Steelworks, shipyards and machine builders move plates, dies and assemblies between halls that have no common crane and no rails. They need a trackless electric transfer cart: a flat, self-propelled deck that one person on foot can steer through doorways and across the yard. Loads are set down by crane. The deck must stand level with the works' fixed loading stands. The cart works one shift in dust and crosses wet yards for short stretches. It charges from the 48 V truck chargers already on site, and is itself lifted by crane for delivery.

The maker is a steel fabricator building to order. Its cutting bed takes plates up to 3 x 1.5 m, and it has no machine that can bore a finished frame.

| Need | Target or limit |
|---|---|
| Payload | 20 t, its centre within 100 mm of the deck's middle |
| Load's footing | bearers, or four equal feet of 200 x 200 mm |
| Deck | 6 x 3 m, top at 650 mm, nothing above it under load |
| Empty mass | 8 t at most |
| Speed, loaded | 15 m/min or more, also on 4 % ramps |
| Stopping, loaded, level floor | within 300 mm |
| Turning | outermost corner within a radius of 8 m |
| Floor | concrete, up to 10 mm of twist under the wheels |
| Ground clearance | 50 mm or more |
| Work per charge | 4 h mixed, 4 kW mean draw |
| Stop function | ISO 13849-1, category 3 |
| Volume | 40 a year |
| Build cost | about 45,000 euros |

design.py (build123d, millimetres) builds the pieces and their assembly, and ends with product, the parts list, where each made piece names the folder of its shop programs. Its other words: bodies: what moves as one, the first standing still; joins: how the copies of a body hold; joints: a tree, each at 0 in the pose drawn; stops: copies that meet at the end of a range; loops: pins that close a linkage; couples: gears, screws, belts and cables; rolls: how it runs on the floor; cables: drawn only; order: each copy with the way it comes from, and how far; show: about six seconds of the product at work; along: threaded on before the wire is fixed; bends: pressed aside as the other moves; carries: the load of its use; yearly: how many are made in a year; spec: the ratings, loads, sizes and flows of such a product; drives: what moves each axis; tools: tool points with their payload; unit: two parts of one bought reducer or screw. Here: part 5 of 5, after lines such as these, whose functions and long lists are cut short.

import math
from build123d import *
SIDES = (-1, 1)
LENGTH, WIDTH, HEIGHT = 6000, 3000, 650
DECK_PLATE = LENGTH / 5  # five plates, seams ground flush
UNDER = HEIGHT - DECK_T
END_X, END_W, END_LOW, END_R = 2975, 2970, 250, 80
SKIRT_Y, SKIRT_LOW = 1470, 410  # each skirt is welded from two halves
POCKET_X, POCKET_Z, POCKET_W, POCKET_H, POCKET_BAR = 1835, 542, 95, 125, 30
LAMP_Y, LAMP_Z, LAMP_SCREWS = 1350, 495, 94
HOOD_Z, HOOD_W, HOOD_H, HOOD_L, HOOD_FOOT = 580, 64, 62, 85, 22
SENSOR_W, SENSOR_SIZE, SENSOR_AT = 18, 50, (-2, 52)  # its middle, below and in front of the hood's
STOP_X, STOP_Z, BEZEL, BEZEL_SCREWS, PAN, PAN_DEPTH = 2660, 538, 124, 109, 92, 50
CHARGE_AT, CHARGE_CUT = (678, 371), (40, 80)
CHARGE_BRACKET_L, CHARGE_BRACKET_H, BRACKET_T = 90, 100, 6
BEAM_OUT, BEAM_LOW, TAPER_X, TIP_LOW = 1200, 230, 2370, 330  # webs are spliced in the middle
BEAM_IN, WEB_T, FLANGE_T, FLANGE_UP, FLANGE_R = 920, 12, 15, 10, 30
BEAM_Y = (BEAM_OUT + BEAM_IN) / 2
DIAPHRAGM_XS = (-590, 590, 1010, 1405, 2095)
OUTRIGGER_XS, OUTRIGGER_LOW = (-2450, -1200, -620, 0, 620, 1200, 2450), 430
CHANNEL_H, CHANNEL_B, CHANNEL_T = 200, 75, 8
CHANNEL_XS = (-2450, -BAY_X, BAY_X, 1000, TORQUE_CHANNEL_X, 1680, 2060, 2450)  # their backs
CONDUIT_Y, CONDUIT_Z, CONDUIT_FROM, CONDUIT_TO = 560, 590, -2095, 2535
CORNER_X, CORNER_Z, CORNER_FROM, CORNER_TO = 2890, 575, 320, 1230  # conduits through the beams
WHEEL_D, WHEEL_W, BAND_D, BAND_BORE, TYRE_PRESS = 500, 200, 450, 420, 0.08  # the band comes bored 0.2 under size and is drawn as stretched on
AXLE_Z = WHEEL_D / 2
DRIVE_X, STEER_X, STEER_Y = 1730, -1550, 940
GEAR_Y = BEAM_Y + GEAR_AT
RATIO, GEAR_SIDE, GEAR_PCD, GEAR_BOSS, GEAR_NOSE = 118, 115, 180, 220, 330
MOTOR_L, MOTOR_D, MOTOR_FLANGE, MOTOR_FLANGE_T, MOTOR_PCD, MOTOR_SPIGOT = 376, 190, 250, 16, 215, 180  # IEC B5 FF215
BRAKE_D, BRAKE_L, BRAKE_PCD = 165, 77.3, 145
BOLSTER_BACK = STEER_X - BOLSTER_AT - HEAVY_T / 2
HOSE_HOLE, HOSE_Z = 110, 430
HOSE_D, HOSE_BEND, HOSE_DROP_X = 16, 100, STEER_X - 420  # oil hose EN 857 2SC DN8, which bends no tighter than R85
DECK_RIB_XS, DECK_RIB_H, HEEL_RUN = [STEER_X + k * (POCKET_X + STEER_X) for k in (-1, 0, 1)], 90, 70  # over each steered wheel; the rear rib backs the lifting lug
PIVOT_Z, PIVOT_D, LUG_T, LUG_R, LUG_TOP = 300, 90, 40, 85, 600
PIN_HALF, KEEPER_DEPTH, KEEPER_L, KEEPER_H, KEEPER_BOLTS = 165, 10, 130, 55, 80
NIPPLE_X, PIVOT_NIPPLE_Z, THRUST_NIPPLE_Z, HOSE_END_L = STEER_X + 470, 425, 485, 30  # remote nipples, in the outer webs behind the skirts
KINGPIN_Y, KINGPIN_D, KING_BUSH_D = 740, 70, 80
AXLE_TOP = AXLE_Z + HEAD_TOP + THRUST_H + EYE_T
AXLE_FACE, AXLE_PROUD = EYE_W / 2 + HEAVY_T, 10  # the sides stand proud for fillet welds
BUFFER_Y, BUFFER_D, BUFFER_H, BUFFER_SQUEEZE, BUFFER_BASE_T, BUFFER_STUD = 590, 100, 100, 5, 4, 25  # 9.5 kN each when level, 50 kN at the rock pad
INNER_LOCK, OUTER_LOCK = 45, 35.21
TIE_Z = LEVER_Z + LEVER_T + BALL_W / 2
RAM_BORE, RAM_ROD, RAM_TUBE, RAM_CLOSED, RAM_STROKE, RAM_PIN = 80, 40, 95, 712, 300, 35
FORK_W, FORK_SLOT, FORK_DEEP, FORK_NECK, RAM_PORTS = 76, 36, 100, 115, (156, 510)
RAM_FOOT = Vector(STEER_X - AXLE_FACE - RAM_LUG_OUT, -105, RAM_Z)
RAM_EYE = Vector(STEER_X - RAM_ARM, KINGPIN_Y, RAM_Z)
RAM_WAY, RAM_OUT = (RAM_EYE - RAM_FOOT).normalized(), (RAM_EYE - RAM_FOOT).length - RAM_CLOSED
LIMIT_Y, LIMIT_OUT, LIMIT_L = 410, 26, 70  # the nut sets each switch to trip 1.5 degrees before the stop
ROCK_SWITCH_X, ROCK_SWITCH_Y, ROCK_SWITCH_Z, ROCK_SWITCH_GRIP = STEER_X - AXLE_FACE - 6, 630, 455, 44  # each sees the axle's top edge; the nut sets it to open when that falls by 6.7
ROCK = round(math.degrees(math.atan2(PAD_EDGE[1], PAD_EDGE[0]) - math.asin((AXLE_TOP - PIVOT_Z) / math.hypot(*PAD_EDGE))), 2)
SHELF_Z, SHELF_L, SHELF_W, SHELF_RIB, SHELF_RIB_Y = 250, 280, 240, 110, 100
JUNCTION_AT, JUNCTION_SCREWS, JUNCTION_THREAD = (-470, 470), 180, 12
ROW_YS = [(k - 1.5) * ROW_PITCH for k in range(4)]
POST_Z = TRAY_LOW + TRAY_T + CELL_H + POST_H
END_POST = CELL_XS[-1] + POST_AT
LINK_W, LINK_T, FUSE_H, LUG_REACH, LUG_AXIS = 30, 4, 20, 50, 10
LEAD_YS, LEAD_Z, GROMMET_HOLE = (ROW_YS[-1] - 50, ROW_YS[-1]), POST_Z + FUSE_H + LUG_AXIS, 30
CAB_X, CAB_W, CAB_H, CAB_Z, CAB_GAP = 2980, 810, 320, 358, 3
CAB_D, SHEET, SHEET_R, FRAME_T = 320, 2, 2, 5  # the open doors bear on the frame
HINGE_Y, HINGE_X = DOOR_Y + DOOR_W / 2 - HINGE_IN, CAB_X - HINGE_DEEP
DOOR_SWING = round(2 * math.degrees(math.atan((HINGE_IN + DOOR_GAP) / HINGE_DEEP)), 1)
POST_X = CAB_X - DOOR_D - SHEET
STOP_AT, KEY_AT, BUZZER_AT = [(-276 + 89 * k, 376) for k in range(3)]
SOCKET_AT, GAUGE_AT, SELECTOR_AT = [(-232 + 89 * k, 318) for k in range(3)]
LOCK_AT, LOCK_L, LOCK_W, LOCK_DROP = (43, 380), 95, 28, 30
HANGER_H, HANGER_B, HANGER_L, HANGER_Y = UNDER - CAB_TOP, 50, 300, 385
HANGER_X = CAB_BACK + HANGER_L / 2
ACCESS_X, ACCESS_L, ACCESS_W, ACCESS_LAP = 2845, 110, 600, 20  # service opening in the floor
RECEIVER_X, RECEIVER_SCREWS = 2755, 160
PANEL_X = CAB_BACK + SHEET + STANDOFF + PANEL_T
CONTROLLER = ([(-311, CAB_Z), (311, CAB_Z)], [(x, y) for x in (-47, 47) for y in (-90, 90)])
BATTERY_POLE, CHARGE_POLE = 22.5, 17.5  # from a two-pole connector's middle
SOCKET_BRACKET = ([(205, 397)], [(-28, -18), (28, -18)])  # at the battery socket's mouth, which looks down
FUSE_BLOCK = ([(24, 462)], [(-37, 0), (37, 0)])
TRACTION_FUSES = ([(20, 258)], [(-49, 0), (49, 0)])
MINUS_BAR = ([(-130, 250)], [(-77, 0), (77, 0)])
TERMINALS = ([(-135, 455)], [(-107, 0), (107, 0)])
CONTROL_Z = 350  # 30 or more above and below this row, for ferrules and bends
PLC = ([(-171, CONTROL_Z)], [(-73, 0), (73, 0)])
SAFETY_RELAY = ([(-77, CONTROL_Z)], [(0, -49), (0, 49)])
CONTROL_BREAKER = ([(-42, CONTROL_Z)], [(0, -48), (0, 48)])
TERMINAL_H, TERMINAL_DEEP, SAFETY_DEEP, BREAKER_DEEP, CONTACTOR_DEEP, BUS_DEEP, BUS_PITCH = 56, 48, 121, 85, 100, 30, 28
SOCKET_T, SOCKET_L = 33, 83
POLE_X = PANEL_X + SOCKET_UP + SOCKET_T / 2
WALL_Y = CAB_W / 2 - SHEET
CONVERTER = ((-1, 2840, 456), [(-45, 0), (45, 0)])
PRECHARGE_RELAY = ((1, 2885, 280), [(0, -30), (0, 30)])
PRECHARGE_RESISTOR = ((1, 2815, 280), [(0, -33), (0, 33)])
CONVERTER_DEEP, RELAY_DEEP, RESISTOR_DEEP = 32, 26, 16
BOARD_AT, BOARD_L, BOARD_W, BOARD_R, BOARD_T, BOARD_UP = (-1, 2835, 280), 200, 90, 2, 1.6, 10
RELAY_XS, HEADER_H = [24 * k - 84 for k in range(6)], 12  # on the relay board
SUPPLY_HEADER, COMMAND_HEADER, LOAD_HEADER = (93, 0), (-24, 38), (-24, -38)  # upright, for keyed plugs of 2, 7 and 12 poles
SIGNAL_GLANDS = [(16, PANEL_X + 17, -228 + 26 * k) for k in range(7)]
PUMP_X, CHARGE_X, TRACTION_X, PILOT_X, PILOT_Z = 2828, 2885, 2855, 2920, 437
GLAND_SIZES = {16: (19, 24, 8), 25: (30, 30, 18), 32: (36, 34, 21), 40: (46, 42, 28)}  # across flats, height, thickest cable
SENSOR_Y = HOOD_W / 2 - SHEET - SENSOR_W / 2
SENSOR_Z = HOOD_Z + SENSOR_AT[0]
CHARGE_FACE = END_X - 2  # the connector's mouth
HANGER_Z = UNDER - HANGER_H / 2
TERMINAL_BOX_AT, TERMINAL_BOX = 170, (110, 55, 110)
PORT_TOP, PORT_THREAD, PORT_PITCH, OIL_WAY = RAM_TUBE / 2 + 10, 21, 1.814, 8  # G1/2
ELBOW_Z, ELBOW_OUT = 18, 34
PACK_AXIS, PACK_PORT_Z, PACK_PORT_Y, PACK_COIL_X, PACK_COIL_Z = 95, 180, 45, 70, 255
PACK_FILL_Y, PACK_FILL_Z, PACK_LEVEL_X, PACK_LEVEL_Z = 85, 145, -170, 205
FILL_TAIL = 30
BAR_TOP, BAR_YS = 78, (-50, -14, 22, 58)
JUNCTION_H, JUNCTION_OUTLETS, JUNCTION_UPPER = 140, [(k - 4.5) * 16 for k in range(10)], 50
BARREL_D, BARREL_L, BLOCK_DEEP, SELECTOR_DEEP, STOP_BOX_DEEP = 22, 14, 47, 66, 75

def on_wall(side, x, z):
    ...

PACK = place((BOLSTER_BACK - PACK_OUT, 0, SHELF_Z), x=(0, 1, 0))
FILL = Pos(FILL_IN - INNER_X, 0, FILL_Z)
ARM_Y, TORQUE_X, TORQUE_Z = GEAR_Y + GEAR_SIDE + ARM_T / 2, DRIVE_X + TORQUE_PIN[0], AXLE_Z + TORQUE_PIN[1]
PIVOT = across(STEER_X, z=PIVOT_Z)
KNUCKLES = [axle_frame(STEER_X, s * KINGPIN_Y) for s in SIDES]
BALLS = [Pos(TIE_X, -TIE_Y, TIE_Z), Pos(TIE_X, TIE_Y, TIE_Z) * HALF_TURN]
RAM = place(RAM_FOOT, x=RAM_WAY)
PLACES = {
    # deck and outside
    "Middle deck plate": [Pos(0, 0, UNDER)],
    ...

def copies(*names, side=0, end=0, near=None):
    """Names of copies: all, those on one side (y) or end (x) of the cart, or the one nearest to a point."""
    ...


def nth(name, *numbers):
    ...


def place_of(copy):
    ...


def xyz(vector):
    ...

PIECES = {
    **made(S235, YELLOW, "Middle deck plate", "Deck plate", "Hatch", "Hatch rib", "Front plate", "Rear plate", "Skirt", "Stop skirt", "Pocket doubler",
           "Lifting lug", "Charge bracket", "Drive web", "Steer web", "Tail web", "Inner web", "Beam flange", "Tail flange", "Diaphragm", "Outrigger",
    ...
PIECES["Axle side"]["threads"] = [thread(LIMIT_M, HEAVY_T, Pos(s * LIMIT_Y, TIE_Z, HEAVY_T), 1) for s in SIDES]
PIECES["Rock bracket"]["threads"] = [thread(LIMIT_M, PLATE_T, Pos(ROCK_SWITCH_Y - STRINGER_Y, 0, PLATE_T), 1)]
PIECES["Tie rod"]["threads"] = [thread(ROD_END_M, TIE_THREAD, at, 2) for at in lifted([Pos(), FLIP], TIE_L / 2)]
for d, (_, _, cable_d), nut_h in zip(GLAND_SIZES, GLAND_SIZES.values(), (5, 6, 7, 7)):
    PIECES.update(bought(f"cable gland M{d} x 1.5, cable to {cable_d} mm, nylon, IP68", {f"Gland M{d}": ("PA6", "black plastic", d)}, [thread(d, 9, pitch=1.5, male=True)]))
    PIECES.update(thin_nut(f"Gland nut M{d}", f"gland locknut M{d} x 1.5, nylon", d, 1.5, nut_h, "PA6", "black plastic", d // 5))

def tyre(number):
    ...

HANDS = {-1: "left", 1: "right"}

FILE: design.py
BODIES = {
    "frame": [],
    "hatch": copies("Hatch", "Hatch rib", "Eye bolt"),
    "balance beam": copies("Axle side", "Axle cover", "Kingpin eye", "Kingpin bush", "Dust cap", "Dust cap bolt, thread lock", "Kingpin nipple", "Kingpin hose end", "Pivot boss", "Pivot bush",
                           "Steering stop", "Cylinder lug", "Limit switch", "Limit switch nut", "Switch grommet", "Thrust bearing washer", "Kingpin shim") + ["Spherical bearing ring-1"],
    "tie rod": copies("Tie rod", "Rod end", "Jam nut"),
    "cylinder barrel": copies("Cylinder barrel", "Hose elbow") + ["Spherical bearing ball-1", "Clevis pin-1", "Spring pin-1"],
    "cylinder rod": copies("Cylinder rod") + ["Spherical bearing ball-2", "Clevis pin-2", "Spring pin-2"],
    "left door": copies("Left door", "Left door seal", "Door lip", "Emergency stop collar", "Emergency stop button", "Key switch", "Selector switch", "Buzzer", "Pendant socket",
                        "Battery gauge", "Gauge ring", "Contact block", "Selector contact block") + nth("Panel nut", 1, 2),
    "right door": ["Right door-1", "Right door seal-1", "Lock body-1", "Panel nut-3"],
    "latch": copies("Lock handle", "Lock tongue"),
}
for n, (s, hand) in enumerate(HANDS.items(), 1):
    BODIES[f"{hand} drive wheel"] = tyre(n) + copies("Drive wheel", "Drive shaft", "Wheel key", "Gearbox key", "Outer sleeve", "Inner sleeve", "Roller bearing inner ring",
                                                     "Shaft locknut", "Gearbox output", "End washer", "End bolt, thread lock", side=s)
    BODIES[f"{hand} rotor"] = copies("Motor rotor", "Gearbox input", "Brake disc", side=s)
    BODIES[f"{hand} knuckle"] = copies("Knuckle", "Kingpin", "Kingpin set screw, thread lock", "Thrust bearing race", "Thrust shroud", "Track arm", "Steering arm", "Jaw spacer", "Arm jaw",
                                       "Thrust ring", "Seal ring", "Inner bearing cone", "Outer bearing cone", "Stub locknut", "Rod end ball", "Tie pin", "Tie pin washer", "Tie pin nut", side=s)
    BODIES[f"{hand} steered wheel"] = tyre(n + 2) + copies("Steer wheel", "Inner bearing cup", "Outer bearing cup", "Hub seal", "Hub cap", "Hub cap bolt, thread lock", side=s)
BODIES["right knuckle"] += ["Spherical bearing ring-2"]


# ---------------------------------------------------------------- welds and fits
def join(how, these, those):
    return [[a, b, how] for a in these for b in those]


def weld(these, those):
    return join("weld", these, those)


def paired(how, name, other):
    """Each copy with the copy of the other piece that lies nearest."""
    return [[copy, *copies(other, near=place_of(copy).position), how] for copy in copies(name)]


def deck(*xs):
    return [copy for x in xs for copy in copies("Deck plate", "Middle deck plate", near=(x, 0, UNDER))]


def webs(x, side, outer):
    name = "Drive web" if x > 0 else "Steer web" if outer else "Inner web" if x > STEER_X else "Tail web"
    return copies(name, near=(0, side * (BEAM_OUT if outer else BEAM_IN), 0))


def skirt(x, side):
    return copies("Stop skirt" if x * side > 0 else "Skirt", side=side)


def frame_welds():
    seams, bolsters = [], copies("Front bolster", "Rear bolster")
    for end in SIDES:
        half, end_plate = deck(0, end * DECK_PLATE, 2 * end * DECK_PLATE), copies("Front plate" if end > 0 else "Rear plate")
        seams += weld(half[::2], half[1:2]) + weld(end_plate, half[2:])
        for s in SIDES:
            outer, inner, side_plate = webs(end * TAPER_X, s, True), webs(end * TAPER_X, s, False), skirt(end, s)
            lug, doubler, flange, conduit = (copies(name, side=s, end=end) for name in ("Lifting lug", "Pocket doubler", "Tail flange", "Corner conduit"))
            seams += weld(outer + side_plate, half + end_plate) + weld(inner, (half if end > 0 else half[2:]) + end_plate)
            seams += weld(flange, outer + inner) + weld(conduit, outer + inner) + weld(lug, outer + doubler + side_plate + deck(end * POCKET_X)) + weld(doubler, side_plate)
    for s in SIDES:
        flange, inner = copies("Beam flange", side=s), copies("Inner web", side=s)
        seams += weld(skirt(-1, s), skirt(1, s)) + weld(webs(-1, s, True), webs(1, s, True) + bolsters) + weld(copies("Tail web", side=s), bolsters[1:])
        seams += weld(inner, webs(1, s, False) + deck(0, -DECK_PLATE) + bolsters[:1]) + weld(flange, copies("Drive web", "Steer web", side=s) + inner + bolsters[:1])
        seams += weld(copies("Tail flange", side=s, end=-1), bolsters[1:])
        for x in DIAPHRAGM_XS:
            seams += weld(copies("Diaphragm", near=(x, s * BEAM_Y, UNDER)), webs(x, s, True) + webs(x, s, False) + deck(x))
        for x in OUTRIGGER_XS:
            seams += weld(copies("Outrigger", near=(x, s * BEAM_OUT, UNDER)), webs(x, s, True) + skirt(x or -1, s) + deck(x))
        for x, bar in zip(CHANNEL_XS, copies("Cross channel")):
            seams += weld([bar], webs(x, s, False) + (deck(x * 1.07) if s > 0 else []))
        seams += weld(copies("Battery stringer", side=s), nth("Cross channel", 2, 3) + deck(0))
        seams += weld(copies("Steer stringer", "Pivot cheek", side=s), bolsters + deck(STEER_X)) + weld(copies("Pivot cheek", side=s), copies("Pivot lug"))
        for x, rib in zip(DECK_RIB_XS, copies("Deck rib")[3 * (s > 0):]):
            seams += weld([rib], copies("Steer stringer", "Steer web", side=s) + deck(x) + (copies("Buffer seat", side=s) if x == STEER_X else []))
        seams += weld(copies("Long conduit", side=s), bolsters + nth("Cross channel", 2, 3, 5, 8)) + weld(copies("Torque lug", side=s), nth("Cross channel", 5) + deck(TORQUE_X))
    seams += weld(bolsters[:1], deck(STEER_X)) + weld(bolsters[1:], deck(BOLSTER_BACK)) + weld(copies("Left hanger", "Right hanger"), deck(HANGER_X))
    seams += weld(copies("Pack shelf", "Shelf gusset"), bolsters[1:]) + weld(copies("Shelf gusset"), copies("Pack shelf")) + weld(copies("Charge bracket"), copies("Front plate"))
    pairs = (("Rock pad", "Steer stringer"), ("Buffer seat", "Steer stringer"), ("Filling bracket", "Rear plate"), ("Rock bracket", "Steer stringer"),
             ("Wheel seat", "Drive web"), ("Seat gusset", "Drive web"), ("Seat gusset", "Wheel seat"))
    return seams + [seam for pair in pairs for seam in paired("weld", *pair)]


# Fillet welds of 0.7 x the thinner plate, and full butt welds at the splices; bevels and beads are not drawn
JOINS = [
    *frame_welds(),
    *weld(copies("Hatch rib"), copies("Hatch")),
    *weld(copies("Tray end", "Tray rib"), copies("Battery tray")),
    *paired("weld", "Stop pan", "Stop bezel"),
    *weld(copies("Cabinet floor", "Cabinet roof", "Door rail"), copies("Cabinet shell", "Cabinet frame")),
    *weld(copies("Cabinet shell"), copies("Cabinet frame")),
    *weld(copies("Door lip"), copies("Left door")),
    *weld(copies("Axle cover", "Kingpin eye", "Pivot boss"), copies("Axle side")),
    *weld(nth("Kingpin eye", 1, 3), nth("Axle cover", 1)),
    *weld(nth("Kingpin eye", 2, 4), nth("Axle cover", 2)),
    *weld(copies("Cylinder lug"), nth("Axle side", 1)),
    *paired("weld", "Steering stop", "Kingpin eye"),
    *paired("weld", "Torque boss", "Torque arm"),
    *paired("weld", "Track arm", "Knuckle"),
    *paired("weld", "Steering arm", "Knuckle"),
    *weld(["Jaw spacer-1"], ["Track arm-1", "Arm jaw-1"]),
    *weld(["Jaw spacer-2"], ["Steering arm-1", "Arm jaw-2"]),
    *paired("press", "Drive wheel", "Drive shaft"),
    *paired("press", "Drive wheel", "Tyre band"),
    *paired("press", "Steer wheel", "Tyre band"),
    *paired("press", "Roller bearing inner ring", "Drive shaft"),
    *paired("press", "Inner bearing cup", "Steer wheel"),
    *paired("press", "Outer bearing cup", "Steer wheel"),
    *paired("press", "Hub seal", "Steer wheel"),
    *paired("press", "Shaft seal", "Seal cover"),
    *paired("press", "Torque bush", "Torque boss"),
    *paired("press", "Seal ring", "Knuckle"),
    *paired("press", "Kingpin bush", "Kingpin eye"),
    *paired("press", "Pivot bush", "Pivot boss"),
    *paired("press", "Spring pin", "Clevis pin"),
    ["Spherical bearing ring-1", "Cylinder lug-1", "press"],
    ["Spherical bearing ring-2", "Steering arm-1", "press"],
    *paired("glue", "Left door seal", "Left door"),
    *paired("glue", "Right door seal", "Right door"),
    *[[bush, conduit, "press"] for bush, conduit in zip(copies("Conduit bush"), 2 * copies("Long conduit", "Corner conduit"))],
    *paired("rests", "Thrust shroud", "Knuckle"),
    # The cells stand wall to wall, and the packers fill the tray round them.
    *join("rests", copies("Battery cell", "End packer"), copies("Battery tray")),
    *join("rests", copies("Side packer"), copies("End packer")),
    *paired("snap", "Minus boot", "Minus lug"),
    *paired("snap", "Plus boot", "Plus lug"),
    *join("rests", copies("Cell cover"), copies("Side packer")),
]


# ---------------------------------------------------------------- joints
def hinge(name, on, moves, at, axis, **more):
    return {"name": name, "type": "hinge", "on": on, "moves": moves, "at": xyz(at), "axis": axis, **more}


X, Y, Z = [1, 0, 0], [0, 1, 0], [0, 0, 1]
JOINTS = [
    hinge("rock", "frame", "balance beam", PIVOT.position, X, range=[-ROCK, ROCK], holds_by="load"),
    hinge("steer", "balance beam", "right knuckle", KNUCKLES[1].position, Z, range=[-INNER_LOCK, OUTER_LOCK]),
    hinge("left kingpin", "balance beam", "left knuckle", KNUCKLES[0].position, Z),
    hinge("tie rod end", "right knuckle", "tie rod", BALLS[1].position, Z),
    hinge("cylinder foot", "balance beam", "cylinder barrel", RAM_FOOT, Z),
    {"name": "cylinder stroke", "type": "slide", "on": "cylinder barrel", "moves": "cylinder rod", "at": xyz(RAM_FOOT), "axis": xyz(RAM_WAY)},
    *[hinge(f"{hand} drive", "frame", f"{hand} drive wheel", (DRIVE_X, s * BEAM_Y, AXLE_Z), Y) for s, hand in HANDS.items()],
    *[hinge(f"{hand} motor", "frame", f"{hand} rotor", (DRIVE_X + GEAR_NOSE, s * GEAR_Y, AXLE_Z), X) for s, hand in HANDS.items()],
    *[hinge(f"{hand} hub", f"{hand} knuckle", f"{hand} steered wheel", (STEER_X, s * STEER_Y, AXLE_Z), Y) for s, hand in HANDS.items()],
    hinge("latch", "right door", "latch", (CAB_X, *LOCK_AT), X, range=[0, 90], holds_by=["Lock body-1", "Lock handle-1"]),
    hinge("right door", "frame", "right door", (HINGE_X, HINGE_Y, CAB_Z), Z, range=[0, DOOR_SWING], after={"latch": 90}, holds_by="hand"),
    hinge("left door", "frame", "left door", (HINGE_X, -HINGE_Y, CAB_Z), [0, 0, -1], range=[0, DOOR_SWING], after={"latch": 90, "right door": 90}, holds_by="hand"),
    {"name": "hatch", "type": "slide", "on": "frame", "moves": "hatch", "at": [0, 0, HEIGHT], "axis": Z, "range": [0, 200], "loose": True},
]


# ---------------------------------------------------------------- cables and hoses
def cable(d, *runs, finish="black rubber", bend=None):
    """Runs are (body, corner, corner, ...); corners are rounded to the radius bend, or to 3.3 diameters, and the span between two runs hangs free."""
    through = []
    for body, *points in runs:
        points = [Vector(point) for point in points]
        ways = [(b - a).normalized() for a, b in zip(points, points[1:])]
        stations = [(points[0], ways[0])]
        for corner, before, after in zip(points[1:], ways, ways[1:]):
            lead = (bend or 3.3 * d) * math.tan(math.radians(before.get_angle(after)) / 2)
            stations += [(corner - before * lead, before), (corner + after * lead, after)] if lead > 0.01 else [(corner, before)]
        through += [[body, xyz(point), xyz(way)] for point, way in stations + [(points[-1], ways[-1])]]
    return {"d": d, "finish": finish, "through": through}


def fixed(d, *points, finish="black rubber"):
    return cable(d, ("frame", *points), finish=finish)


RED, GREY, ORANGE = "#b01818 plastic", "grey plastic", "#e06a10 plastic"
GLAND_X, TERMINAL_TOP = PANEL_X + 17, TERMINALS[0][0][1] + TERMINAL_H / 2
BAR_X, STUD_X, SIDE_Y = PANEL_X + BAR_TOP, PANEL_X + CONTACTOR_DEEP, CONTROLLER[0][1][0]
MINUS_Z, PLUS_Z, MOTOR_Z, LOGIC_Z = (CAB_Z + y for y in BAR_YS)
SOCKET_Y, SOCKET_Z = SOCKET_BRACKET[0][0]
BUS_X, LUG_PLANE, (BUS_Y, BUS_Z), (TRACTION_Y, TRACTION_Z) = PANEL_X + BUS_DEEP, BAR_X - 7, MINUS_BAR[0][0], TRACTION_FUSES[0][0]
MOTOR_BOX_X, BRAKE_X = DRIVE_X + GEAR_NOSE + TERMINAL_BOX_AT + TERMINAL_BOX[2] / 2, DRIVE_X + GEAR_NOSE + MOTOR_L + BRAKE_L - 20
FUSE_X, (FUSE_Y, FUSE_Z) = PANEL_X + 45, FUSE_BLOCK[0][0]
TROUGH_X, TROUGH_Z = CHANNEL_XS[-1] + 50, UNDER - CHANNEL_H + CHANNEL_T + 4  # on the last channel's lower flange
PACK_X, OUTLET_X, OUTLET_Z = PACK.position.X, BOLSTER_BACK - 30, JUNCTION_AT[1] - JUNCTION_H / 2
MAIN_LEAD, MAIN_RUN_Z, SENSOR_RUN_Z = 19, UNDER - 20, UNDER - 40


def signal(number, *points, d=6):
    """From the terminal block up through one of the roof's small glands."""
    y = SIGNAL_GLANDS[number][2]
    return fixed(d, (GLAND_X, y, TERMINAL_TOP), (GLAND_X, y, points[0][1]), (points[0][0], y, points[0][1]), *points[1:], finish=GREY)


def to_motor(number, side):
    y, box_y = SIGNAL_GLANDS[number][2], side * (GEAR_Y + 25)
    return signal(number, (TROUGH_X, 566), (TROUGH_X, y + side * 100, TROUGH_Z), (TROUGH_X, box_y - side * 40, TROUGH_Z),
                  (2570, box_y, TROUGH_Z), (2570, box_y, 388), (MOTOR_BOX_X, box_y, 388))


def outlet(number, back, z, up=None):
    """Down from one of the junction box's glands, back along the cart, and up again."""
    x, y = OUTLET_X - back, JUNCTION_AT[0] + JUNCTION_OUTLETS[number]
    return (OUTLET_X, y, OUTLET_Z), (OUTLET_X, y, z), (x, y, z), *([(x, y, up)] if up else [])


def to_rear(number, *points):
    """From the junction box through a grommet of the rear channel, two to a grommet."""
    y, z = -LEAD_YS[number < 2], LEAD_Z + (4 if number % 2 else -4)
    return fixed(6, *outlet(number, 260 - 8 * number, 360, z - 35), (CHANNEL_XS[0] + 60, y, z), (CHANNEL_XS[0] - 100, y, z), *points, finish=GREY)


def to_pack(number, z, y, top):
    return fixed(6, *outlet(number, 65, 370, z), (OUTLET_X - 65, y, z), (PACK_X, y, z), (PACK_X, y, SHELF_Z + top), finish=GREY)


def to_lamp(end, side):
    x, y = end * CORNER_X, side * LAMP_Y
    return (x, y, CORNER_Z - 5), (x, y, LAMP_Z), (end * END_X, y, LAMP_Z)


def to_side_stop(end):
    y = end * (CORNER_TO + 50)
    return (end * CORNER_X, y, CORNER_Z + 5), (end * STOP_X, y, STOP_Z), (end * STOP_X, end * (SKIRT_Y + SHEET - PAN_DEPTH - STOP_BOX_DEEP), STOP_Z)


def to_sensor(end):
    way = ((2800, SENSOR_RUN_Z), (CORNER_X + 15, SENSOR_RUN_Z), (CORNER_X + 50, SENSOR_Z), (END_X + SENSOR_AT[1] - SENSOR_SIZE / 2, SENSOR_Z))
    return [(end * x, end * SENSOR_Y, z) for x, z in way]


def battery_lead(side, *points, finish):
    """From the last cross channel down through the roof to the battery socket."""
    y, pole_y = LEAD_YS[side > 0], SOCKET_Y + side * BATTERY_POLE
    return fixed(MAIN_LEAD, *points, (2495, y, LEAD_Z), (2600, pole_y, MAIN_RUN_Z), (POLE_X, pole_y, MAIN_RUN_Z), (POLE_X, pole_y, SOCKET_Z + SOCKET_L), finish=finish)


def limit_lead(number, side):
    x, y, z = STEER_X - AXLE_FACE - 25, side * LIMIT_Y, 402 - 5 * side
    return cable(5, ("frame", *outlet(number, 50, z - 30), (OUTLET_X - 50, side * 22, z), (BOLSTER_BACK + 45, side * 22, z),
                     (STEER_X - 440, side * 75, z), (STEER_X - 330, side * 75, z)),
                 ("balance beam", (x - 70, side * 110, 300), (x, side * 200, 300), (x, y, 300), (x, y, TIE_Z), (STEER_X + AXLE_FACE + LIMIT_OUT - LIMIT_L, y, TIE_Z)), finish=GREY)


def rock_lead(side):
    """From above the junction box along the rear bolster, and through it to a rock switch."""
    gland_y, y = JUNCTION_AT[0] + side * JUNCTION_UPPER, side * ROCK_SWITCH_Y
    return fixed(5, (OUTLET_X, gland_y, JUNCTION_AT[1] + JUNCTION_H / 2), (OUTLET_X, gland_y, 560), (OUTLET_X, y, 560), (OUTLET_X, y, ROCK_SWITCH_Z),
                 (ROCK_SWITCH_X - LIMIT_L, y, ROCK_SWITCH_Z), finish=GREY)


def hose(side, *points):
    port, elbow = (PACK_X + PACK_PORT_Y, side * 18, HOSE_Z), RAM * Pos(RAM_PORTS[side > 0], 0, PORT_TOP + ELBOW_Z)
    return cable(HOSE_D, ("frame", port, *points), ("cylinder barrel", (elbow * Pos(0, ELBOW_OUT + 25, 0)).position, (elbow * Pos(0, ELBOW_OUT, 0)).position),
                 bend=HOSE_BEND)


def pivot_grease(end, *points):
    """From one end of the pivot pin to the nipple on one side."""
    return fixed(8, (STEER_X + end * (PIN_HALF + HOSE_END_L), 0, PIVOT_Z), *points, (NIPPLE_X, end * (BEAM_OUT - WEB_T - HOSE_END_L), PIVOT_NIPPLE_Z))


def thrust_grease(side):
    """From the upper dust cap, inboard of the wheel's sweep, with a bow that takes up the rock."""
    y, z = side * KINGPIN_Y, THRUST_NIPPLE_Z
    return cable(8, ("balance beam", (STEER_X, y, AXLE_TOP + BRACKET_T + HOSE_END_L), (STEER_X, y, z), (STEER_X + 120, y - side * 55, z)),
                 ("frame", (NIPPLE_X - 70, side * BUFFER_Y, z), (NIPPLE_X, side * BUFFER_Y, z), (NIPPLE_X, side * (BEAM_OUT - WEB_T - HOSE_END_L), z)))


def controller_feed(side):
    """A motor controller's two leads: from its own fuse, and back to the minus bar."""
    fuse, stud = (TRACTION_Y + side * 30, TRACTION_Z + 18), (BUS_Y + side * 2 * BUS_PITCH, BUS_Z)
    return [fixed(12, (BUS_X, *fuse), (LUG_PLANE, *fuse), (LUG_PLANE, side * 235, fuse[1]), (LUG_PLANE, side * 255, PLUS_Z), (LUG_PLANE, side * (SIDE_Y - 15), PLUS_Z), finish=RED),
            fixed(12, (BUS_X, *stud), (LUG_PLANE, *stud), (LUG_PLANE, side * SIDE_Y, BUS_Z), (LUG_PLANE, side * SIDE_Y, MINUS_Z - 11))]


def jumper(body, d, x, start, end, finish="#2050c0 plastic"):
    """A wire between two terminals that face along the cart, led out to x."""
    return cable(d, (body, start, (x, *start[1:]), (x, *end[1:]), end), finish=finish)


def off_wall(at, x, y, *heights):
    """Points in front of a terminal of the gear on a side wall."""
    return [(on_wall(*at) * Pos(x, y, height)).position for height in heights]


def from_board(header, out):
    return off_wall(BOARD_AT, *header, BOARD_UP + BOARD_T + HEADER_H, out)


def terminal(y):
    return PANEL_X + TERMINAL_DEEP, y, TERMINALS[0][0][1]


BLOCK_X, SELECTOR_X, SAFETY_X = CAB_X - BLOCK_DEEP, CAB_X - SELECTOR_DEEP, PANEL_X + SAFETY_DEEP
PLC_Y, SAFETY_Y, CONTROL_Y = (unit[0][0][0] for unit in (PLC, SAFETY_RELAY, CONTROL_BREAKER))
PLUS_Y, MINUS_Y = SOCKET_Y + BATTERY_POLE, SOCKET_Y - BATTERY_POLE
# 48 V, 500 A: 24 cells, fuse, 120 mm2 leads, plug, main breaker, main contactor, and back by the minus bar. Driving and steering draw 310 A rated, 450 A peak.
#   Each traction motor (110 A, 180 A peak): its controller, 2 x 35 mm2, from a 150 A fuse and a stud of the minus bar of its own. The controllers share
#   the torque as a differential does, and each limits its wheel's speed by the encoder, so a light wheel doesn't spin and the other keeps its drive.
#   Pump motor (85 A, by the contactor in the pack): 2 x 16 mm2, from a 100 A fuse behind the main contactor.
#   Charging socket (60 A): 2 x 10 mm2, from an 80 A fuse behind the breaker. Its pilot has a lead of its own, and bars travel while a charger is in.
#   Precharge (4.8 A at first): control breaker, key, precharge relay, 10 ohm, controllers (20 mF together, 0.2 s). The relay pulls in with their enable;
#   K1 closes 1.5 s later if both report ready, and otherwise the enable is dropped.
# 24 V, 10 A (8.3 drawn): control breaker, key, converter. With the key off all controls are dead and the main contactor is open.
#   Relay board, worked by the logic controller: main contactor (0.6 A) K1, brakes (2.1 A each) K2, steering valve coils (1.3 A) K3 and K4,
#   pump contactor K5, lamps and buzzer K6. An obstacle or an open rock switch opens K2, a motor controller's fault K1 and K2; their 34 V clamps let the brakes close in 0.1 s.
#   To creep back with a rock switch open, the logic controller closes K2 again, for 15 s at most.
#   Brakes and speed encoders go by the motors' control cables; all that is at the rear goes by the trunk and the junction box.
#   Inputs (24 of 24): radio 8, pendant 4, obstacle sensors 2, limit switches 2, rock switches 1 (in series), controllers ready 2, oil low and full 2, selector, charging pilot, safety relay.
#   The lamps flash the oil level while the tank is filled. The leads take 58 of the terminal block's 64 ways.
# Stop circuit, ISO 13849-1 category 3: both channels of the safety relay run through the three stop buttons, and then, as the selector
#   changes them over, through the pendant's stop button (4 of its socket's 10 poles) or the radio's two stop relays.
#   The relay's three contacts break the main contactor's coil, the brakes' supply, and the motor controllers' enable with the precharge relay.
#   It closes again only when the key is turned to start while the main contactor's mirror contact shows that open.
# A cable of several cores, and a pair of wires that run together, is drawn as one lead to one terminal; cable ties are left out
CABLES = [
    battery_lead(1, (END_POST + LUG_REACH, ROW_YS[-1], LEAD_Z), finish=RED),
    battery_lead(-1, (END_POST, ROW_YS[0] + LUG_REACH, POST_Z + LUG_AXIS), (END_POST, -195, POST_Z + LUG_AXIS), (END_POST, -130, LEAD_Z),
                 (END_POST, LEAD_YS[0], LEAD_Z), finish="black rubber"),
    # the plug's two leads lie in loops of half a metre, which let it be drawn
    fixed(MAIN_LEAD, (POLE_X, PLUS_Y, SOCKET_Z - SOCKET_L), (POLE_X, PLUS_Y, 248), (2918, PLUS_Y, 248), (2918, 100, 226), (2705, 100, 226), (2705, 100, 300), finish=RED),
    fixed(MAIN_LEAD, (POLE_X, MINUS_Y, SOCKET_Z - SOCKET_L), (POLE_X, MINUS_Y, BUS_Z), (2880, 100, BUS_Z), (2880, BUS_Y, BUS_Z), (BUS_X, BUS_Y, BUS_Z)),
    fixed(MAIN_LEAD, (2730, 110, 430), (2730, 110, 497), (2860, 110, 497), (2860, 37, 355), (STUD_X, 37, 355), finish=RED),
    jumper("frame", MAIN_LEAD, 2852, (STUD_X, 3, 395), (BUS_X, TRACTION_Y, TRACTION_Z + 10), RED),
    *controller_feed(-1),
    *controller_feed(1),
    *[fixed(26, (BAR_X, s * (SIDE_Y - 6), MOTOR_Z), (TRACTION_X, s * (SIDE_Y - 6), MOTOR_Z), (TRACTION_X, s * 600, MOTOR_Z), (2680, s * 600, MOTOR_Z),
            (2520, s * (GEAR_Y - 22), MOTOR_Z), (MOTOR_BOX_X, s * (GEAR_Y - 22), MOTOR_Z), finish=ORANGE) for s in SIDES],
    fixed(8, (2712, 85, 430), (2712, 85, FUSE_Z), (2712, FUSE_Y + 30, FUSE_Z), finish=RED),
    fixed(8, (2712, 10, 420), (2712, 10, FUSE_Z - 18), finish=RED),
    jumper("frame", 8, 2826, (BUS_X, BUS_Y + BUS_PITCH, BUS_Z), (FUSE_X, FUSE_Y - 25, FUSE_Z - 13), "black rubber"),
    fixed(18, (FUSE_X, FUSE_Y + 16, FUSE_Z), (PUMP_X, FUSE_Y + 16, FUSE_Z), (PUMP_X, 495, FUSE_Z), (2660, CONDUIT_Y, CONDUIT_Z), (PACK_X, CONDUIT_Y, CONDUIT_Z),
          (PACK_X, 200, CONDUIT_Z), (PACK_X, 200, SHELF_Z + PACK_AXIS + 115), finish=ORANGE),
    fixed(16, (FUSE_X, FUSE_Y - 14, FUSE_Z), (CHARGE_X, FUSE_Y - 14, FUSE_Z), (CHARGE_X, 540, FUSE_Z), (2780, 620, FUSE_Z),
          (2780, *CHARGE_AT), (CHARGE_FACE - SOCKET_L, *CHARGE_AT), finish=ORANGE),
    fixed(5, terminal(-94), (2860, *terminal(-94)[1:]), (PILOT_X, -94, PILOT_Z), (PILOT_X, 560, PILOT_Z), (2850, 640, CHARGE_AT[1] + 25),
          (2850, CHARGE_AT[0], CHARGE_AT[1] + 25), (CHARGE_FACE - SOCKET_L, CHARGE_AT[0], CHARGE_AT[1] + 25), finish=GREY),
    fixed(13, (GLAND_X, -43, TERMINAL_TOP), (GLAND_X, -43, CONDUIT_Z), (2595, -43, CONDUIT_Z), (2595, -CONDUIT_Y, CONDUIT_Z), (OUTLET_X - 90, -CONDUIT_Y, CONDUIT_Z),
          (OUTLET_X - 90, JUNCTION_AT[0], CONDUIT_Z), (OUTLET_X, JUNCTION_AT[0], CONDUIT_Z), (OUTLET_X, JUNCTION_AT[0], JUNCTION_AT[1] + JUNCTION_H / 2), finish=GREY),
    signal(0, (2630, HANGER_Z), (2630, -HANGER_Y - 30, HANGER_Z), (RECEIVER_X - 72, -HANGER_Y - 30, HANGER_Z), d=8),
    signal(1, (CORNER_X, CORNER_Z - 5), *to_lamp(1, -1)),
    to_motor(2, -1),
    to_motor(3, 1),
    signal(4, (CORNER_X, CORNER_Z - 5), *to_lamp(1, 1)),
    signal(5, (CORNER_X, CORNER_Z + 5), *to_side_stop(1)),
    signal(6, (2800, SENSOR_RUN_Z), *to_sensor(1)),
    *[fixed(6, (MOTOR_BOX_X, s * (GEAR_Y + 12), 366), (BRAKE_X, s * (GEAR_Y + 12), 366), (BRAKE_X, s * (GEAR_Y + 12), AXLE_Z + BRAKE_D / 2), finish=GREY) for s in SIDES],
    to_rear(0, (-CORNER_X, -250, CORNER_Z - 5), *to_lamp(-1, -1)),
    to_rear(1, (-CORNER_X, -232, CORNER_Z + 5), *to_side_stop(-1)),
    to_rear(2, (-CORNER_X, -200, CORNER_Z - 5), *to_lamp(-1, 1)),
    to_rear(3, (-2660, -SENSOR_Y, SENSOR_RUN_Z), *to_sensor(-1)),
    to_pack(4, 570, 172, PACK_AXIS + 115),
    to_pack(5, 560, PACK_COIL_X, PACK_COIL_Z),
    to_pack(6, 550, -PACK_COIL_X, PACK_COIL_Z),
    to_pack(7, 540, PACK_LEVEL_X, PACK_LEVEL_Z),
    limit_lead(8, 1),
    limit_lead(9, -1),
    *[rock_lead(s) for s in SIDES],
    hose(-1, (BOLSTER_BACK, -18, HOSE_Z)),
    hose(1, (HOSE_DROP_X, 18, HOSE_Z), (HOSE_DROP_X, 120, 305), (HOSE_DROP_X, 190, 285)),
    fixed(12, FILL.position + (0, 0, FILL_TAIL), (FILL.position.X, 0, SHELF_Z + PACK_FILL_Z), (PACK_X - PACK_FILL_Y, 0, SHELF_Z + PACK_FILL_Z)),
    pivot_grease(1, (NIPPLE_X, 0, PIVOT_Z), (NIPPLE_X, 200, PIVOT_Z), (NIPPLE_X, 200, PIVOT_NIPPLE_Z)),
    pivot_grease(-1, (STEER_X - 260, 0, PIVOT_Z), (STEER_X - 260, -180, PIVOT_Z), (STEER_X - 260, -180, 470), (STEER_X + 260, -180, 470), (NIPPLE_X, -180, PIVOT_NIPPLE_Z)),
    *[thrust_grease(s) for s in SIDES],
    # control wiring in the cabinet and on the door
    fixed(5, (STUD_X - 7, 37, 347), (STUD_X - 7, 37, CONTROL_Z - 33), (STUD_X - 7, CONTROL_Y + 9, CONTROL_Z - 33), (PANEL_X + 50, CONTROL_Y + 9, CONTROL_Z - 33), finish=RED),
    fixed(5, (BUS_X, BUS_Y - BUS_PITCH, BUS_Z), (2775, BUS_Y - BUS_PITCH, BUS_Z), (2775, BUS_Y - BUS_PITCH, 283.5), (2775, CONTROL_Y - 9, 283.5),
          (2775, CONTROL_Y - 9, CONTROL_Z - 33), (PANEL_X + 50, CONTROL_Y - 9, CONTROL_Z - 33)),
    jumper("frame", 5, 2775, (PANEL_X + 50, CONTROL_Y - 10, CONTROL_Z + 33), terminal(CONTROL_Y - 10), RED),  # to the key
    fixed(5, terminal(-176), (CONVERTER[0][1] - 32, *terminal(-176)[1:]), *off_wall(CONVERTER[0], -32, -28, WALL_Y - 205, CONVERTER_DEEP), finish=RED),  # from the key
    fixed(5, *from_board(SUPPLY_HEADER, 52), *off_wall(CONVERTER[0], 32, 20, 52, CONVERTER_DEEP), finish=RED),
    fixed(8, *from_board(COMMAND_HEADER, WALL_Y - 200), (BOARD_AT[1] + COMMAND_HEADER[0], -200, CONTROL_Z - 37), (PANEL_X + 45, -200, CONTROL_Z - 37), finish=GREY),
    fixed(10, *from_board(LOAD_HEADER, WALL_Y - 260), (BOARD_AT[1] + LOAD_HEADER[0], *terminal(-228)[1:]), terminal(-228), finish=GREY),

    fixed(6, terminal(-110), (2860, *terminal(-110)[1:]), (PILOT_X, -110, PILOT_Z - 12), (PILOT_X, WALL_Y - 55, PILOT_Z - 12),
          *off_wall(PRECHARGE_RELAY[0], 0, 12, 55, RELAY_DEEP), finish=GREY),  # the precharge relay's coil and feed
    fixed(5, *off_wall(PRECHARGE_RELAY[0], 0, -12, RELAY_DEEP, 48), *off_wall(PRECHARGE_RESISTOR[0], 0, -20, 48, RESISTOR_DEEP), finish=RED),
    fixed(5, *off_wall(PRECHARGE_RESISTOR[0], 0, 20, RESISTOR_DEEP, WALL_Y - SIDE_Y), (PRECHARGE_RESISTOR[0][1], SIDE_Y, PLUS_Z), (BAR_X, SIDE_Y, PLUS_Z), finish=RED),
    jumper("frame", 7, 2765, (PANEL_X + 45, -190, CONTROL_Z + 37), terminal(-190)),
    *[jumper("frame", 6, 2832, (SAFETY_X, SAFETY_Y + k * 5, CONTROL_Z + 35), terminal(SAFETY_Y + k * 5), RED) for k in SIDES],  # stop channels in, contacts out
    jumper("frame", 5, 2815, terminal(-42), (STUD_X, 3, 355)),
    *[jumper("frame", 7, 2880, (PANEL_X + 75, PLC_Y + s * 36, CONTROL_Z + 20), (BAR_X, s * SIDE_Y, LOGIC_Z)) for s in SIDES],
    cable(10, ("frame", terminal(-214), (2892, *terminal(-214)[1:]), (2892, -290, 440), (2892, -290, 235), (2950, -330, 235), (2950, -330, 280)),  # hangs in a loop
          ("left door", (2950, -344, 385), (2950, -344, 435), (2950, STOP_AT[0], 435), (2950, STOP_AT[0], STOP_AT[1] + 19)), finish=GREY),
    *[jumper("left door", 5, min(x0, x1) - 18, (x0, at0[0], at0[1] + 7), (x1, at1[0], at1[1] - 7)) for (x0, at0), (x1, at1) in (
        ((BLOCK_X, STOP_AT), (BLOCK_X, KEY_AT)), ((BLOCK_X, KEY_AT), (CAB_X - 42, BUZZER_AT)), ((CAB_X - 42, BUZZER_AT), (SELECTOR_X, SELECTOR_AT)),
        ((SELECTOR_X, SELECTOR_AT), (CAB_X - 45, GAUGE_AT)), ((CAB_X - 45, GAUGE_AT), (CAB_X - 26, SOCKET_AT)))],
]


# ---------------------------------------------------------------- order of assembly
# Weldments are honed and painted before anything is fitted to them, and cables are laid last; the steps name neither
BELOW, ABOVE, FRONT, REAR = (0, 0, -1), (0, 0, 1), (1, 0, 0), (-1, 0, 0)
TO_PIT, TO_DOORWAY = (0, 0, -600), (400, 0, 0)  # last moves into the open


def put(names, way=BELOW, travel=450):
    return [{"put": names, "from": xyz(way), "travel": travel}]


def fit(names, travel, *then, way=1):
    """Copies that go in along their own z, and the moves that lead from there into the open; those that come the same way share a step."""
    found = {}
    for copy in names:
        found.setdefault(tuple(xyz(Plane(place_of(copy)).z_dir * way)), []).append(copy)
    if then:
        return [{"put": alike, "path": [xyz(Vector(direction) * travel), *map(xyz, then)]} for direction, alike in found.items()]
    return [step for direction, alike in found.items() for step in put(alike, direction, travel)]


def group(name, steps, way, travel):
    return [{"group": name, "steps": steps}, *put([f"@{name}"], way, travel)]


def first(*names):
    return [{"put": list(names)}]


def by_way(names, *moves):
    return [{"put": names, "path": [xyz(move) for move in moves]}]


def sideways(name, travel, way=1):
    return [step for s in SIDES for step in put(copies(name, side=s), (0, way * s, 0), travel)]


def weld_frame():
    """The frame is welded upside down, on its deck."""
    steps = first("Middle deck plate-1") + put(nth("Deck plate", 2, 3), travel=20) + put(nth("Deck plate", 1, 4), travel=20)
    for names in (("Front bolster", "Rear bolster", "Drive web"), ("Steer web", "Tail web", "Inner web"), ("Diaphragm", "Cross channel"),
                  ("Beam flange", "Tail flange", "Wheel seat", "Battery stringer", "Steer stringer", "Pivot cheek", "Left hanger", "Right hanger"),
                  ("Pivot lug", "Rock pad", "Torque lug", "Deck rib"), ("Buffer seat", "Rock bracket")):
        steps += put(copies(*names))
    steps += put(nth("Seat gusset", 1, 2, 7, 8), (0, -1, 0), 60) + put(nth("Seat gusset", 3, 4, 5, 6), (0, 1, 0), 60)
    steps += put(copies("Pack shelf"), REAR, 50) + put(copies("Shelf gusset"), REAR, 300)
    steps += put(copies("Long conduit"), FRONT, 5100) + sideways("Corner conduit", 1200)
    steps += put(copies("Outrigger")) + sideways("Lifting lug", 320) + sideways("Pocket doubler", 60) + sideways("Skirt", 60) + sideways("Stop skirt", 60)
    return steps + put(copies("Front plate"), FRONT, 60) + put(copies("Rear plate"), REAR, 60) + put(copies("Charge bracket", "Filling bracket"))


def cable_ways():
    steps = fit(copies("Grommet"), 15) + fit(copies("Sensor grommet"), 30) + fit(["Hose grommet-1", *copies("Bolster grommet")], 30) + fit(copies("Conduit bush"), 20, TO_PIT)
    return steps + fit(copies("Web hose end", "Pivot nipple", "Thrust nipple"), 20, TO_PIT)


def drive_unit(s):
    n, out, inward = 1 + (s > 0), (0, s, 0), (0, -s, 0)

    def here(*names):
        return copies(*names, side=s)

    def sealed_cover(k, way):
        steps = first(f"Seal cover-{k}") + fit([f"Shaft seal-{k}"], 45)
        return group(f"seal cover {k}", steps, way, 30) + fit(nth("Seal cover bolt", *range(6 * k - 5, 6 * k + 1)), 40)

    def box(k, covers):
        steps = first(f"Bearing box-{k}") + put([f"Roller bearing outer ring-{k}", f"Roller bearing inner ring-{k}"], out, 60) + fit([f"Box nipple-{k}"], 10)
        return steps + [step for cover_number, way in covers for step in sealed_cover(cover_number, way)]

    gearmotor = first(*here("Gearbox case", "Gearbox output", "Gearbox input")) + put(here("Motor stator", "Motor rotor"), FRONT, 70) + fit(here("Motor bolt"), 40)
    gearmotor += put(here("Brake body", "Brake disc"), FRONT, 50) + fit(here("Brake screw"), 95)
    arm = first(*here("Torque arm")) + fit(here("Torque boss"), 50) + fit(here("Torque bush"), 70)
    gearmotor += group(f"torque arm {n}", arm, out, 50) + fit(here("Torque arm bolt, thread lock"), 45)
    steps = first(*here("Drive shaft")) + fit(here("Wheel key"), 20)
    steps += group(f"drive wheel {n}", first(*here("Drive wheel")) + put(tyre(n), out, 200), out, 320) + put(here("Outer sleeve"), out, 150)
    steps += group(f"outer box {n}", box(2 * n, [(3 * n, inward)]), out, 110) + fit(here("Shaft locknut"), 30) + fit(here("Blind cover"), 30) + fit(here("Blind cover bolt"), 40)
    steps += group(f"inner box {n}", box(2 * n - 1, [(3 * n - 2, inward), (3 * n - 1, out)]), inward, 420) + put(here("Inner sleeve"), inward, 330) + fit(here("Gearbox key"), 20)
    steps += group(f"gearmotor {n}", gearmotor, inward, 260) + fit(here("End washer"), 20) + fit(here("End bolt, thread lock"), 55) + fit(here("Seat shim"), 150)
    steps = group(f"{HANDS[s]} drive unit", steps, BELOW, 520) + fit(here("Seat bolt"), 75)
    steps += fit(here("Seat nut, thread lock")[:2], 27, (0, -s * 59, 0), TO_PIT) + fit(here("Seat nut, thread lock")[2:], 27, (0, s * 70, 0), TO_PIT)
    return steps + put(here("Torque washer", "Torque nut"), BELOW, 300) + fit(here("Torque bolt"), 135, TO_PIT)


def steered_axle():
    steps = first("Axle side-1") + put(copies("Axle cover", "Pivot boss"), FRONT, 220) + put(copies("Kingpin eye"), FRONT, 50) + put(["Axle side-2"], FRONT, 50)
    steps += put(copies("Cylinder lug"), REAR, 20) + sideways("Steering stop", 320) + fit(copies("Kingpin bush"), 55) + fit(copies("Pivot bush"), 65)
    steps += fit(copies("Limit switch"), 75) + fit(copies("Limit switch nut"), 35) + put(copies("Switch grommet"), REAR, 30)
    for n, s in enumerate(SIDES, 1):
        out = (0, s, 0)
        knuckle = first(f"Knuckle-{n}") + put(copies("Track arm", "Steering arm", side=s), BELOW, 20) + fit([f"Jaw spacer-{n}"], 150) + fit([f"Arm jaw-{n}"], 150)
        knuckle += fit([f"Seal ring-{n}"], 160)
        for name in ("Thrust bearing race", "Thrust ring", "Thrust bearing washer", "Thrust shroud"):
            knuckle += fit([f"{name}-{n}"], 30)
        steps += group(f"knuckle {n}", knuckle, out, 250) + put([f"Kingpin shim-{n}"], out, 130)
        steps += put([f"Kingpin-{n}"], ABOVE, 320) + fit([f"Kingpin set screw, thread lock-{n}"], 28)
    for n in (1, 2):
        steps += put([f"Spherical bearing ring-{n}", f"Spherical bearing ball-{n}"], ABOVE, 280)
    steps += fit(copies("Dust cap"), 90) + fit(copies("Dust cap bolt, thread lock", "Kingpin nipple", "Kingpin hose end"), 100)
    steps += group("cylinder", first("Cylinder barrel-1", "Cylinder rod-1") + fit(copies("Hose elbow"), 15), REAR, 120) + fit(copies("Clevis pin"), 90)
    steps += fit(copies("Spring pin"), 75)
    buffers = [step for s in SIDES for step in put(copies("Buffer base", "Rock buffer", side=s))]
    buffers += fit(copies("Rock switch"), 75, TO_PIT, way=-1) + fit(copies("Rock switch nut"), 35, TO_PIT)
    steps = buffers + group("steered axle", steps, BELOW, 520) + fit(["Pivot pin-1"], 320, TO_PIT) + by_way(["Keeper plate-1"], (0, 0, 12), (60, 0, 0), TO_PIT)
    steps += fit(copies("Keeper bolt, thread lock", "Pivot hose end"), 140, TO_PIT)
    rod = first("Tie rod-1")
    for n, s in enumerate(SIDES, 1):
        rod += group(f"rod end {n}", first(f"Rod end-{n}", f"Rod end ball-{n}") + put([f"Jam nut-{n}"], (0, -s, 0), 50), (0, s, 0), 40)
    return steps + group("track rod", rod, FRONT, 150) + fit(copies("Tie pin"), 115, (120, 0, 0), TO_PIT) + fit(copies("Tie pin washer"), 35) + fit(copies("Tie pin nut"), 35)


def steered_wheel(s):
    """It goes on and comes off under the finished cart: up behind the outer web, then in along the stub."""
    n, out, inward = 1 + (s > 0), (0, s, 0), (0, -s, 0)
    wheel = first(f"Steer wheel-{n}") + put(tyre(n + 2), out, 200) + put(copies("Inner bearing cup", "Inner bearing cone", side=s), inward, 70)
    wheel += put([f"Hub seal-{n}"], inward, 40) + put(copies("Outer bearing cup", "Outer bearing cone", side=s), out, 110)
    steps = [{"group": f"steered wheel {n}", "steps": wheel}] + by_way([f"@steered wheel {n}"], (0, s * (BEAM_OUT - WEB_T - STEER_Y - WHEEL_W / 2 - 4), 0), TO_PIT)
    return steps + fit([f"Stub locknut-{n}"], 90, TO_PIT) + fit([f"Hub cap-{n}"], 90, TO_PIT) + fit(copies("Hub cap bolt, thread lock", side=s), 90, TO_PIT)


def cabinet():
    steps = first("Cabinet shell-1") + put(["Cabinet floor-1"], BELOW, 10) + put(["Cabinet roof-1"], ABOVE, 10) + put(copies("Door rail"), FRONT, 60) + put(["Cabinet frame-1"], FRONT, 10)
    steps += fit(copies(*[f"Gland M{d}" for d in GLAND_SIZES]), 15) + fit(copies(*[f"Gland nut M{d}" for d in GLAND_SIZES]), 60, TO_DOORWAY)
    steps += fit(copies("Plate standoff"), 320) + fit(copies("Back screw"), 15)
    steps += fit(copies("Converter", "Precharge relay", "Precharge resistor", "Board standoff"), 60, TO_DOORWAY) + fit(copies("Standoff screw"), 15)
    steps += fit(copies("Relay board", "Wall screw"), 60, TO_DOORWAY) + fit(copies("Wall nut"), 15) + fit(copies("Board screw"), 60, TO_DOORWAY)
    steps = group("cabinet", steps, BELOW, 400) + fit(copies("Cabinet washer"), 60, TO_DOORWAY) + fit(copies("Cabinet bolt, thread lock"), 60, TO_DOORWAY)
    gear = copies("Motor controller", "Main breaker", "Main contactor", "Terminal block", "Logic controller", "Safety relay", "Control breaker",
                  "Fuse block", "Traction fuse block", "Minus bar", "Socket bracket")
    panel = first("Mounting plate-1") + fit(gear, 20) + fit(copies("Gear screw", "Bracket screw"), 130)
    panel += fit(copies("Battery socket", "Battery plug"), 100) + fit(nth("Socket screw", 1, 2), 100)
    steps += group("mounting plate", panel, FRONT, 320) + fit(copies("Plate screw"), 15) + put(["Door post-1"], FRONT, 70) + fit(copies("Door post screw"), 20, (0, 60, 0), TO_DOORWAY)
    left = first("Left door-1") + put(["Door lip-1"], REAR, 10) + fit(["Left door seal-1"], 10) + put(copies("Emergency stop collar", "Emergency stop button"), FRONT, 20)
    left += fit(copies("Key switch", "Selector switch", "Buzzer", "Pendant socket", "Battery gauge"), 50)
    left += fit(copies("Contact block", "Selector contact block"), 25, way=-1) + fit(["Gauge ring-1", *nth("Panel nut", 1, 2)], 50)
    right = first("Right door-1") + fit(["Right door seal-1"], 10) + put(copies("Lock body", "Lock handle"), FRONT, 35) + fit(["Panel nut-3"], 35)
    steps += put(copies("Hinge washer", "Hinge shim"), FRONT, 30) + group("left leaf", left, FRONT, 80) + group("right leaf", right, FRONT, 60)
    steps += by_way(["Lock tongue-1"], (ACCESS_X - POST_X, 0, 0), TO_PIT)
    for s in SIDES:
        steps += fit(copies("Hinge screw, thread lock", side=s), 18, (ACCESS_X - HINGE_X, 0, 0), (0, -s * 80, 0), TO_PIT)
    return steps + fit(["Floor cover-1"], 10) + fit(copies("Floor cover screw"), 15)


def fittings():
    steps = fit(["Power pack-1"], 2, (0, 480, 0), TO_PIT) + fit(copies("Pack bolt, thread lock"), 30) + fit(copies("Junction box", "Radio receiver"), 80, TO_PIT)
    steps += by_way(["Charging socket-1"], (-100, 0, 0), TO_PIT) + fit(copies("Junction screw", "Receiver screw") + nth("Socket screw", 3, 4), 80, TO_PIT)
    steps += fit(["Filling coupling-1"], 120) + fit(["Filling coupling nut-1"], 35, (100, 0, 0), TO_PIT)
    for n, end in enumerate(SIDES, 1):
        steps += put(copies("Lamp base", "Lamp lens", end=end), (end, 0, 0), 30)
        hood = first(f"Sensor hood-{n}") + fit([f"Obstacle sensor-{n}"], 65) + fit(copies("Sensor screw", end=end), 20)
        recess = first(f"Stop bezel-{n}") + fit([f"Stop pan-{n}"], 10) + put(copies("Side stop collar", "Side stop button", end=end), (0, end, 0), 70)
        recess += fit([f"Stop contact box-{n}"], 20, way=-1)
        steps += group(f"sensor {n}", hood, (end, 0, 0), 30) + group(f"side stop {n}", recess, (0, end, 0), 130)
    return steps + fit(["Rating plate-1"], 30) + fit(copies("Lamp screw", "Hood screw", "Bezel screw", "Rivet"), 20)


def battery():
    steps = group("tray", first("Battery tray-1") + put(copies("Tray end"), ABOVE, 310) + put(copies("Tray rib"), BELOW, 10), BELOW, 300) + fit(copies("Tray bolt"), 35)
    for s in SIDES:
        steps += fit(copies("Tray nut", side=s), 25, (0, s * 60, 0), TO_PIT)
    steps += [step for cell in copies("Battery cell") for step in fit([cell], 530)] + put(copies("End packer"), ABOVE, 530) + put(copies("Side packer"), ABOVE, 530)
    steps += fit(copies("Cell link", "Row link", "Battery fuse"), 150) + fit(copies("Minus lug", "Plus lug"), 150)
    steps += fit(["Fuse sleeve-1"], 150) + fit(copies("Post bolt", "Fuse bolt"), 160) + fit(copies("Minus boot", "Plus boot", "Cell cover"), 160)
    return steps + group("lid", first("Hatch-1") + put(copies("Hatch rib"), BELOW, 10) + fit(["Eye bolt-1"], 20), ABOVE, 120)


product = {
    "name": "Trackless electric transfer cart, 20 t",
    "yearly": 40,
    "pieces": PIECES,
    "bodies": BODIES,
    "joins": JOINS,
    "joints": JOINTS,
    "loops": [{"between": ["tie rod", "left knuckle"], "at": xyz(BALLS[0].position), "axis": Z},
              {"between": ["cylinder rod", "right knuckle"], "at": xyz(RAM_EYE), "axis": Z}],
    "stops": [{"joint": "rock", "at": -ROCK, "between": ["Kingpin eye-2", "Rock pad-1"]},
              {"joint": "rock", "at": ROCK, "between": ["Kingpin eye-4", "Rock pad-2"]},
              {"joint": "steer", "at": -INNER_LOCK, "between": ["Steering arm-1", "Steering stop-2"]},
              {"joint": "steer", "at": OUTER_LOCK, "between": ["Track arm-1", "Steering stop-1"]}],
    "bends": [["Rock buffer-1", "Kingpin eye-2"], ["Rock buffer-2", "Kingpin eye-4"]],
    "couples": [{"follows": f"{hand} motor", "drive": f"{hand} drive", "ratio": RATIO, "between": [f"Gearbox input-{n}", f"Gearbox output-{n}"], "unit": True}
                for n, hand in enumerate(HANDS.values(), 1)],
    "rolls": {"along": X, "wheels": [["left drive", "Tyre tread-1"], ["right drive", "Tyre tread-2"], ["left hub", "Tyre tread-3"], ["right hub", "Tyre tread-4"]]},
    "drives": [*[{"joint": f"{hand} drive", "by": [f"Motor stator-{n}", f"Motor rotor-{n}"], "rated": 3100, "peak": 5000, "speed": 76, "brake": True}
                 for n, hand in enumerate(HANDS.values(), 1)],
               # Port reliefs: 120 bar behind the piston, 160 on the rod side, 60 kN each way. Rated: at full lock; peak: straight ahead.
               # No brake is fitted: the pilot check valves lock the oil in the cylinder
               {"joint": "steer", "by": ["Cylinder barrel-1", "Cylinder rod-1"], "rated": 9800, "peak": 13200, "speed": 10, "brake": True}],
    "tools": [{"on": "Hatch-1", "at": [0, 0, HEIGHT], "payload_kg": 20000}],
    "carries": [{"on": copies("Deck plate", "Middle deck plate", "Hatch"), "newtons": 196200}],
    "cables": CABLES,
    "order": weld_frame() + cable_ways() + drive_unit(-1) + drive_unit(1) + steered_axle() + steered_wheel(-1) + steered_wheel(1) + cabinet() + fittings() + battery(),
    "show": [{"move": {"roll": 900}, "seconds": 1.5}, {"move": {"steer": -INNER_LOCK}, "seconds": 1}, {"move": {"steer": OUTER_LOCK}, "seconds": 1.5},
             {"move": {"steer": 0}, "seconds": 0.8}, {"move": {"roll": 0}, "seconds": 1.5}],
    "spec": {"size": [2 * (END_X + HOOD_L), WIDTH, HEIGHT + 45], "grams": 7000000, "volts": 48, "watts": 4000, "run_hours": 4,
             "flows": [{"of": "oil", "bar": bar, "bore": 6, "in": xyz((elbow * Pos(0, ELBOW_OUT - 2, ELBOW_Z)).position), "out": xyz((RAM * Pos(x, 0, RAM_BORE / 2 - 7)).position)}
                       for bar, elbow, x in zip((120, 160), PLACES["Hose elbow"], (RAM_PORTS[0] + 20, RAM_PORTS[1] - 20))]},
}
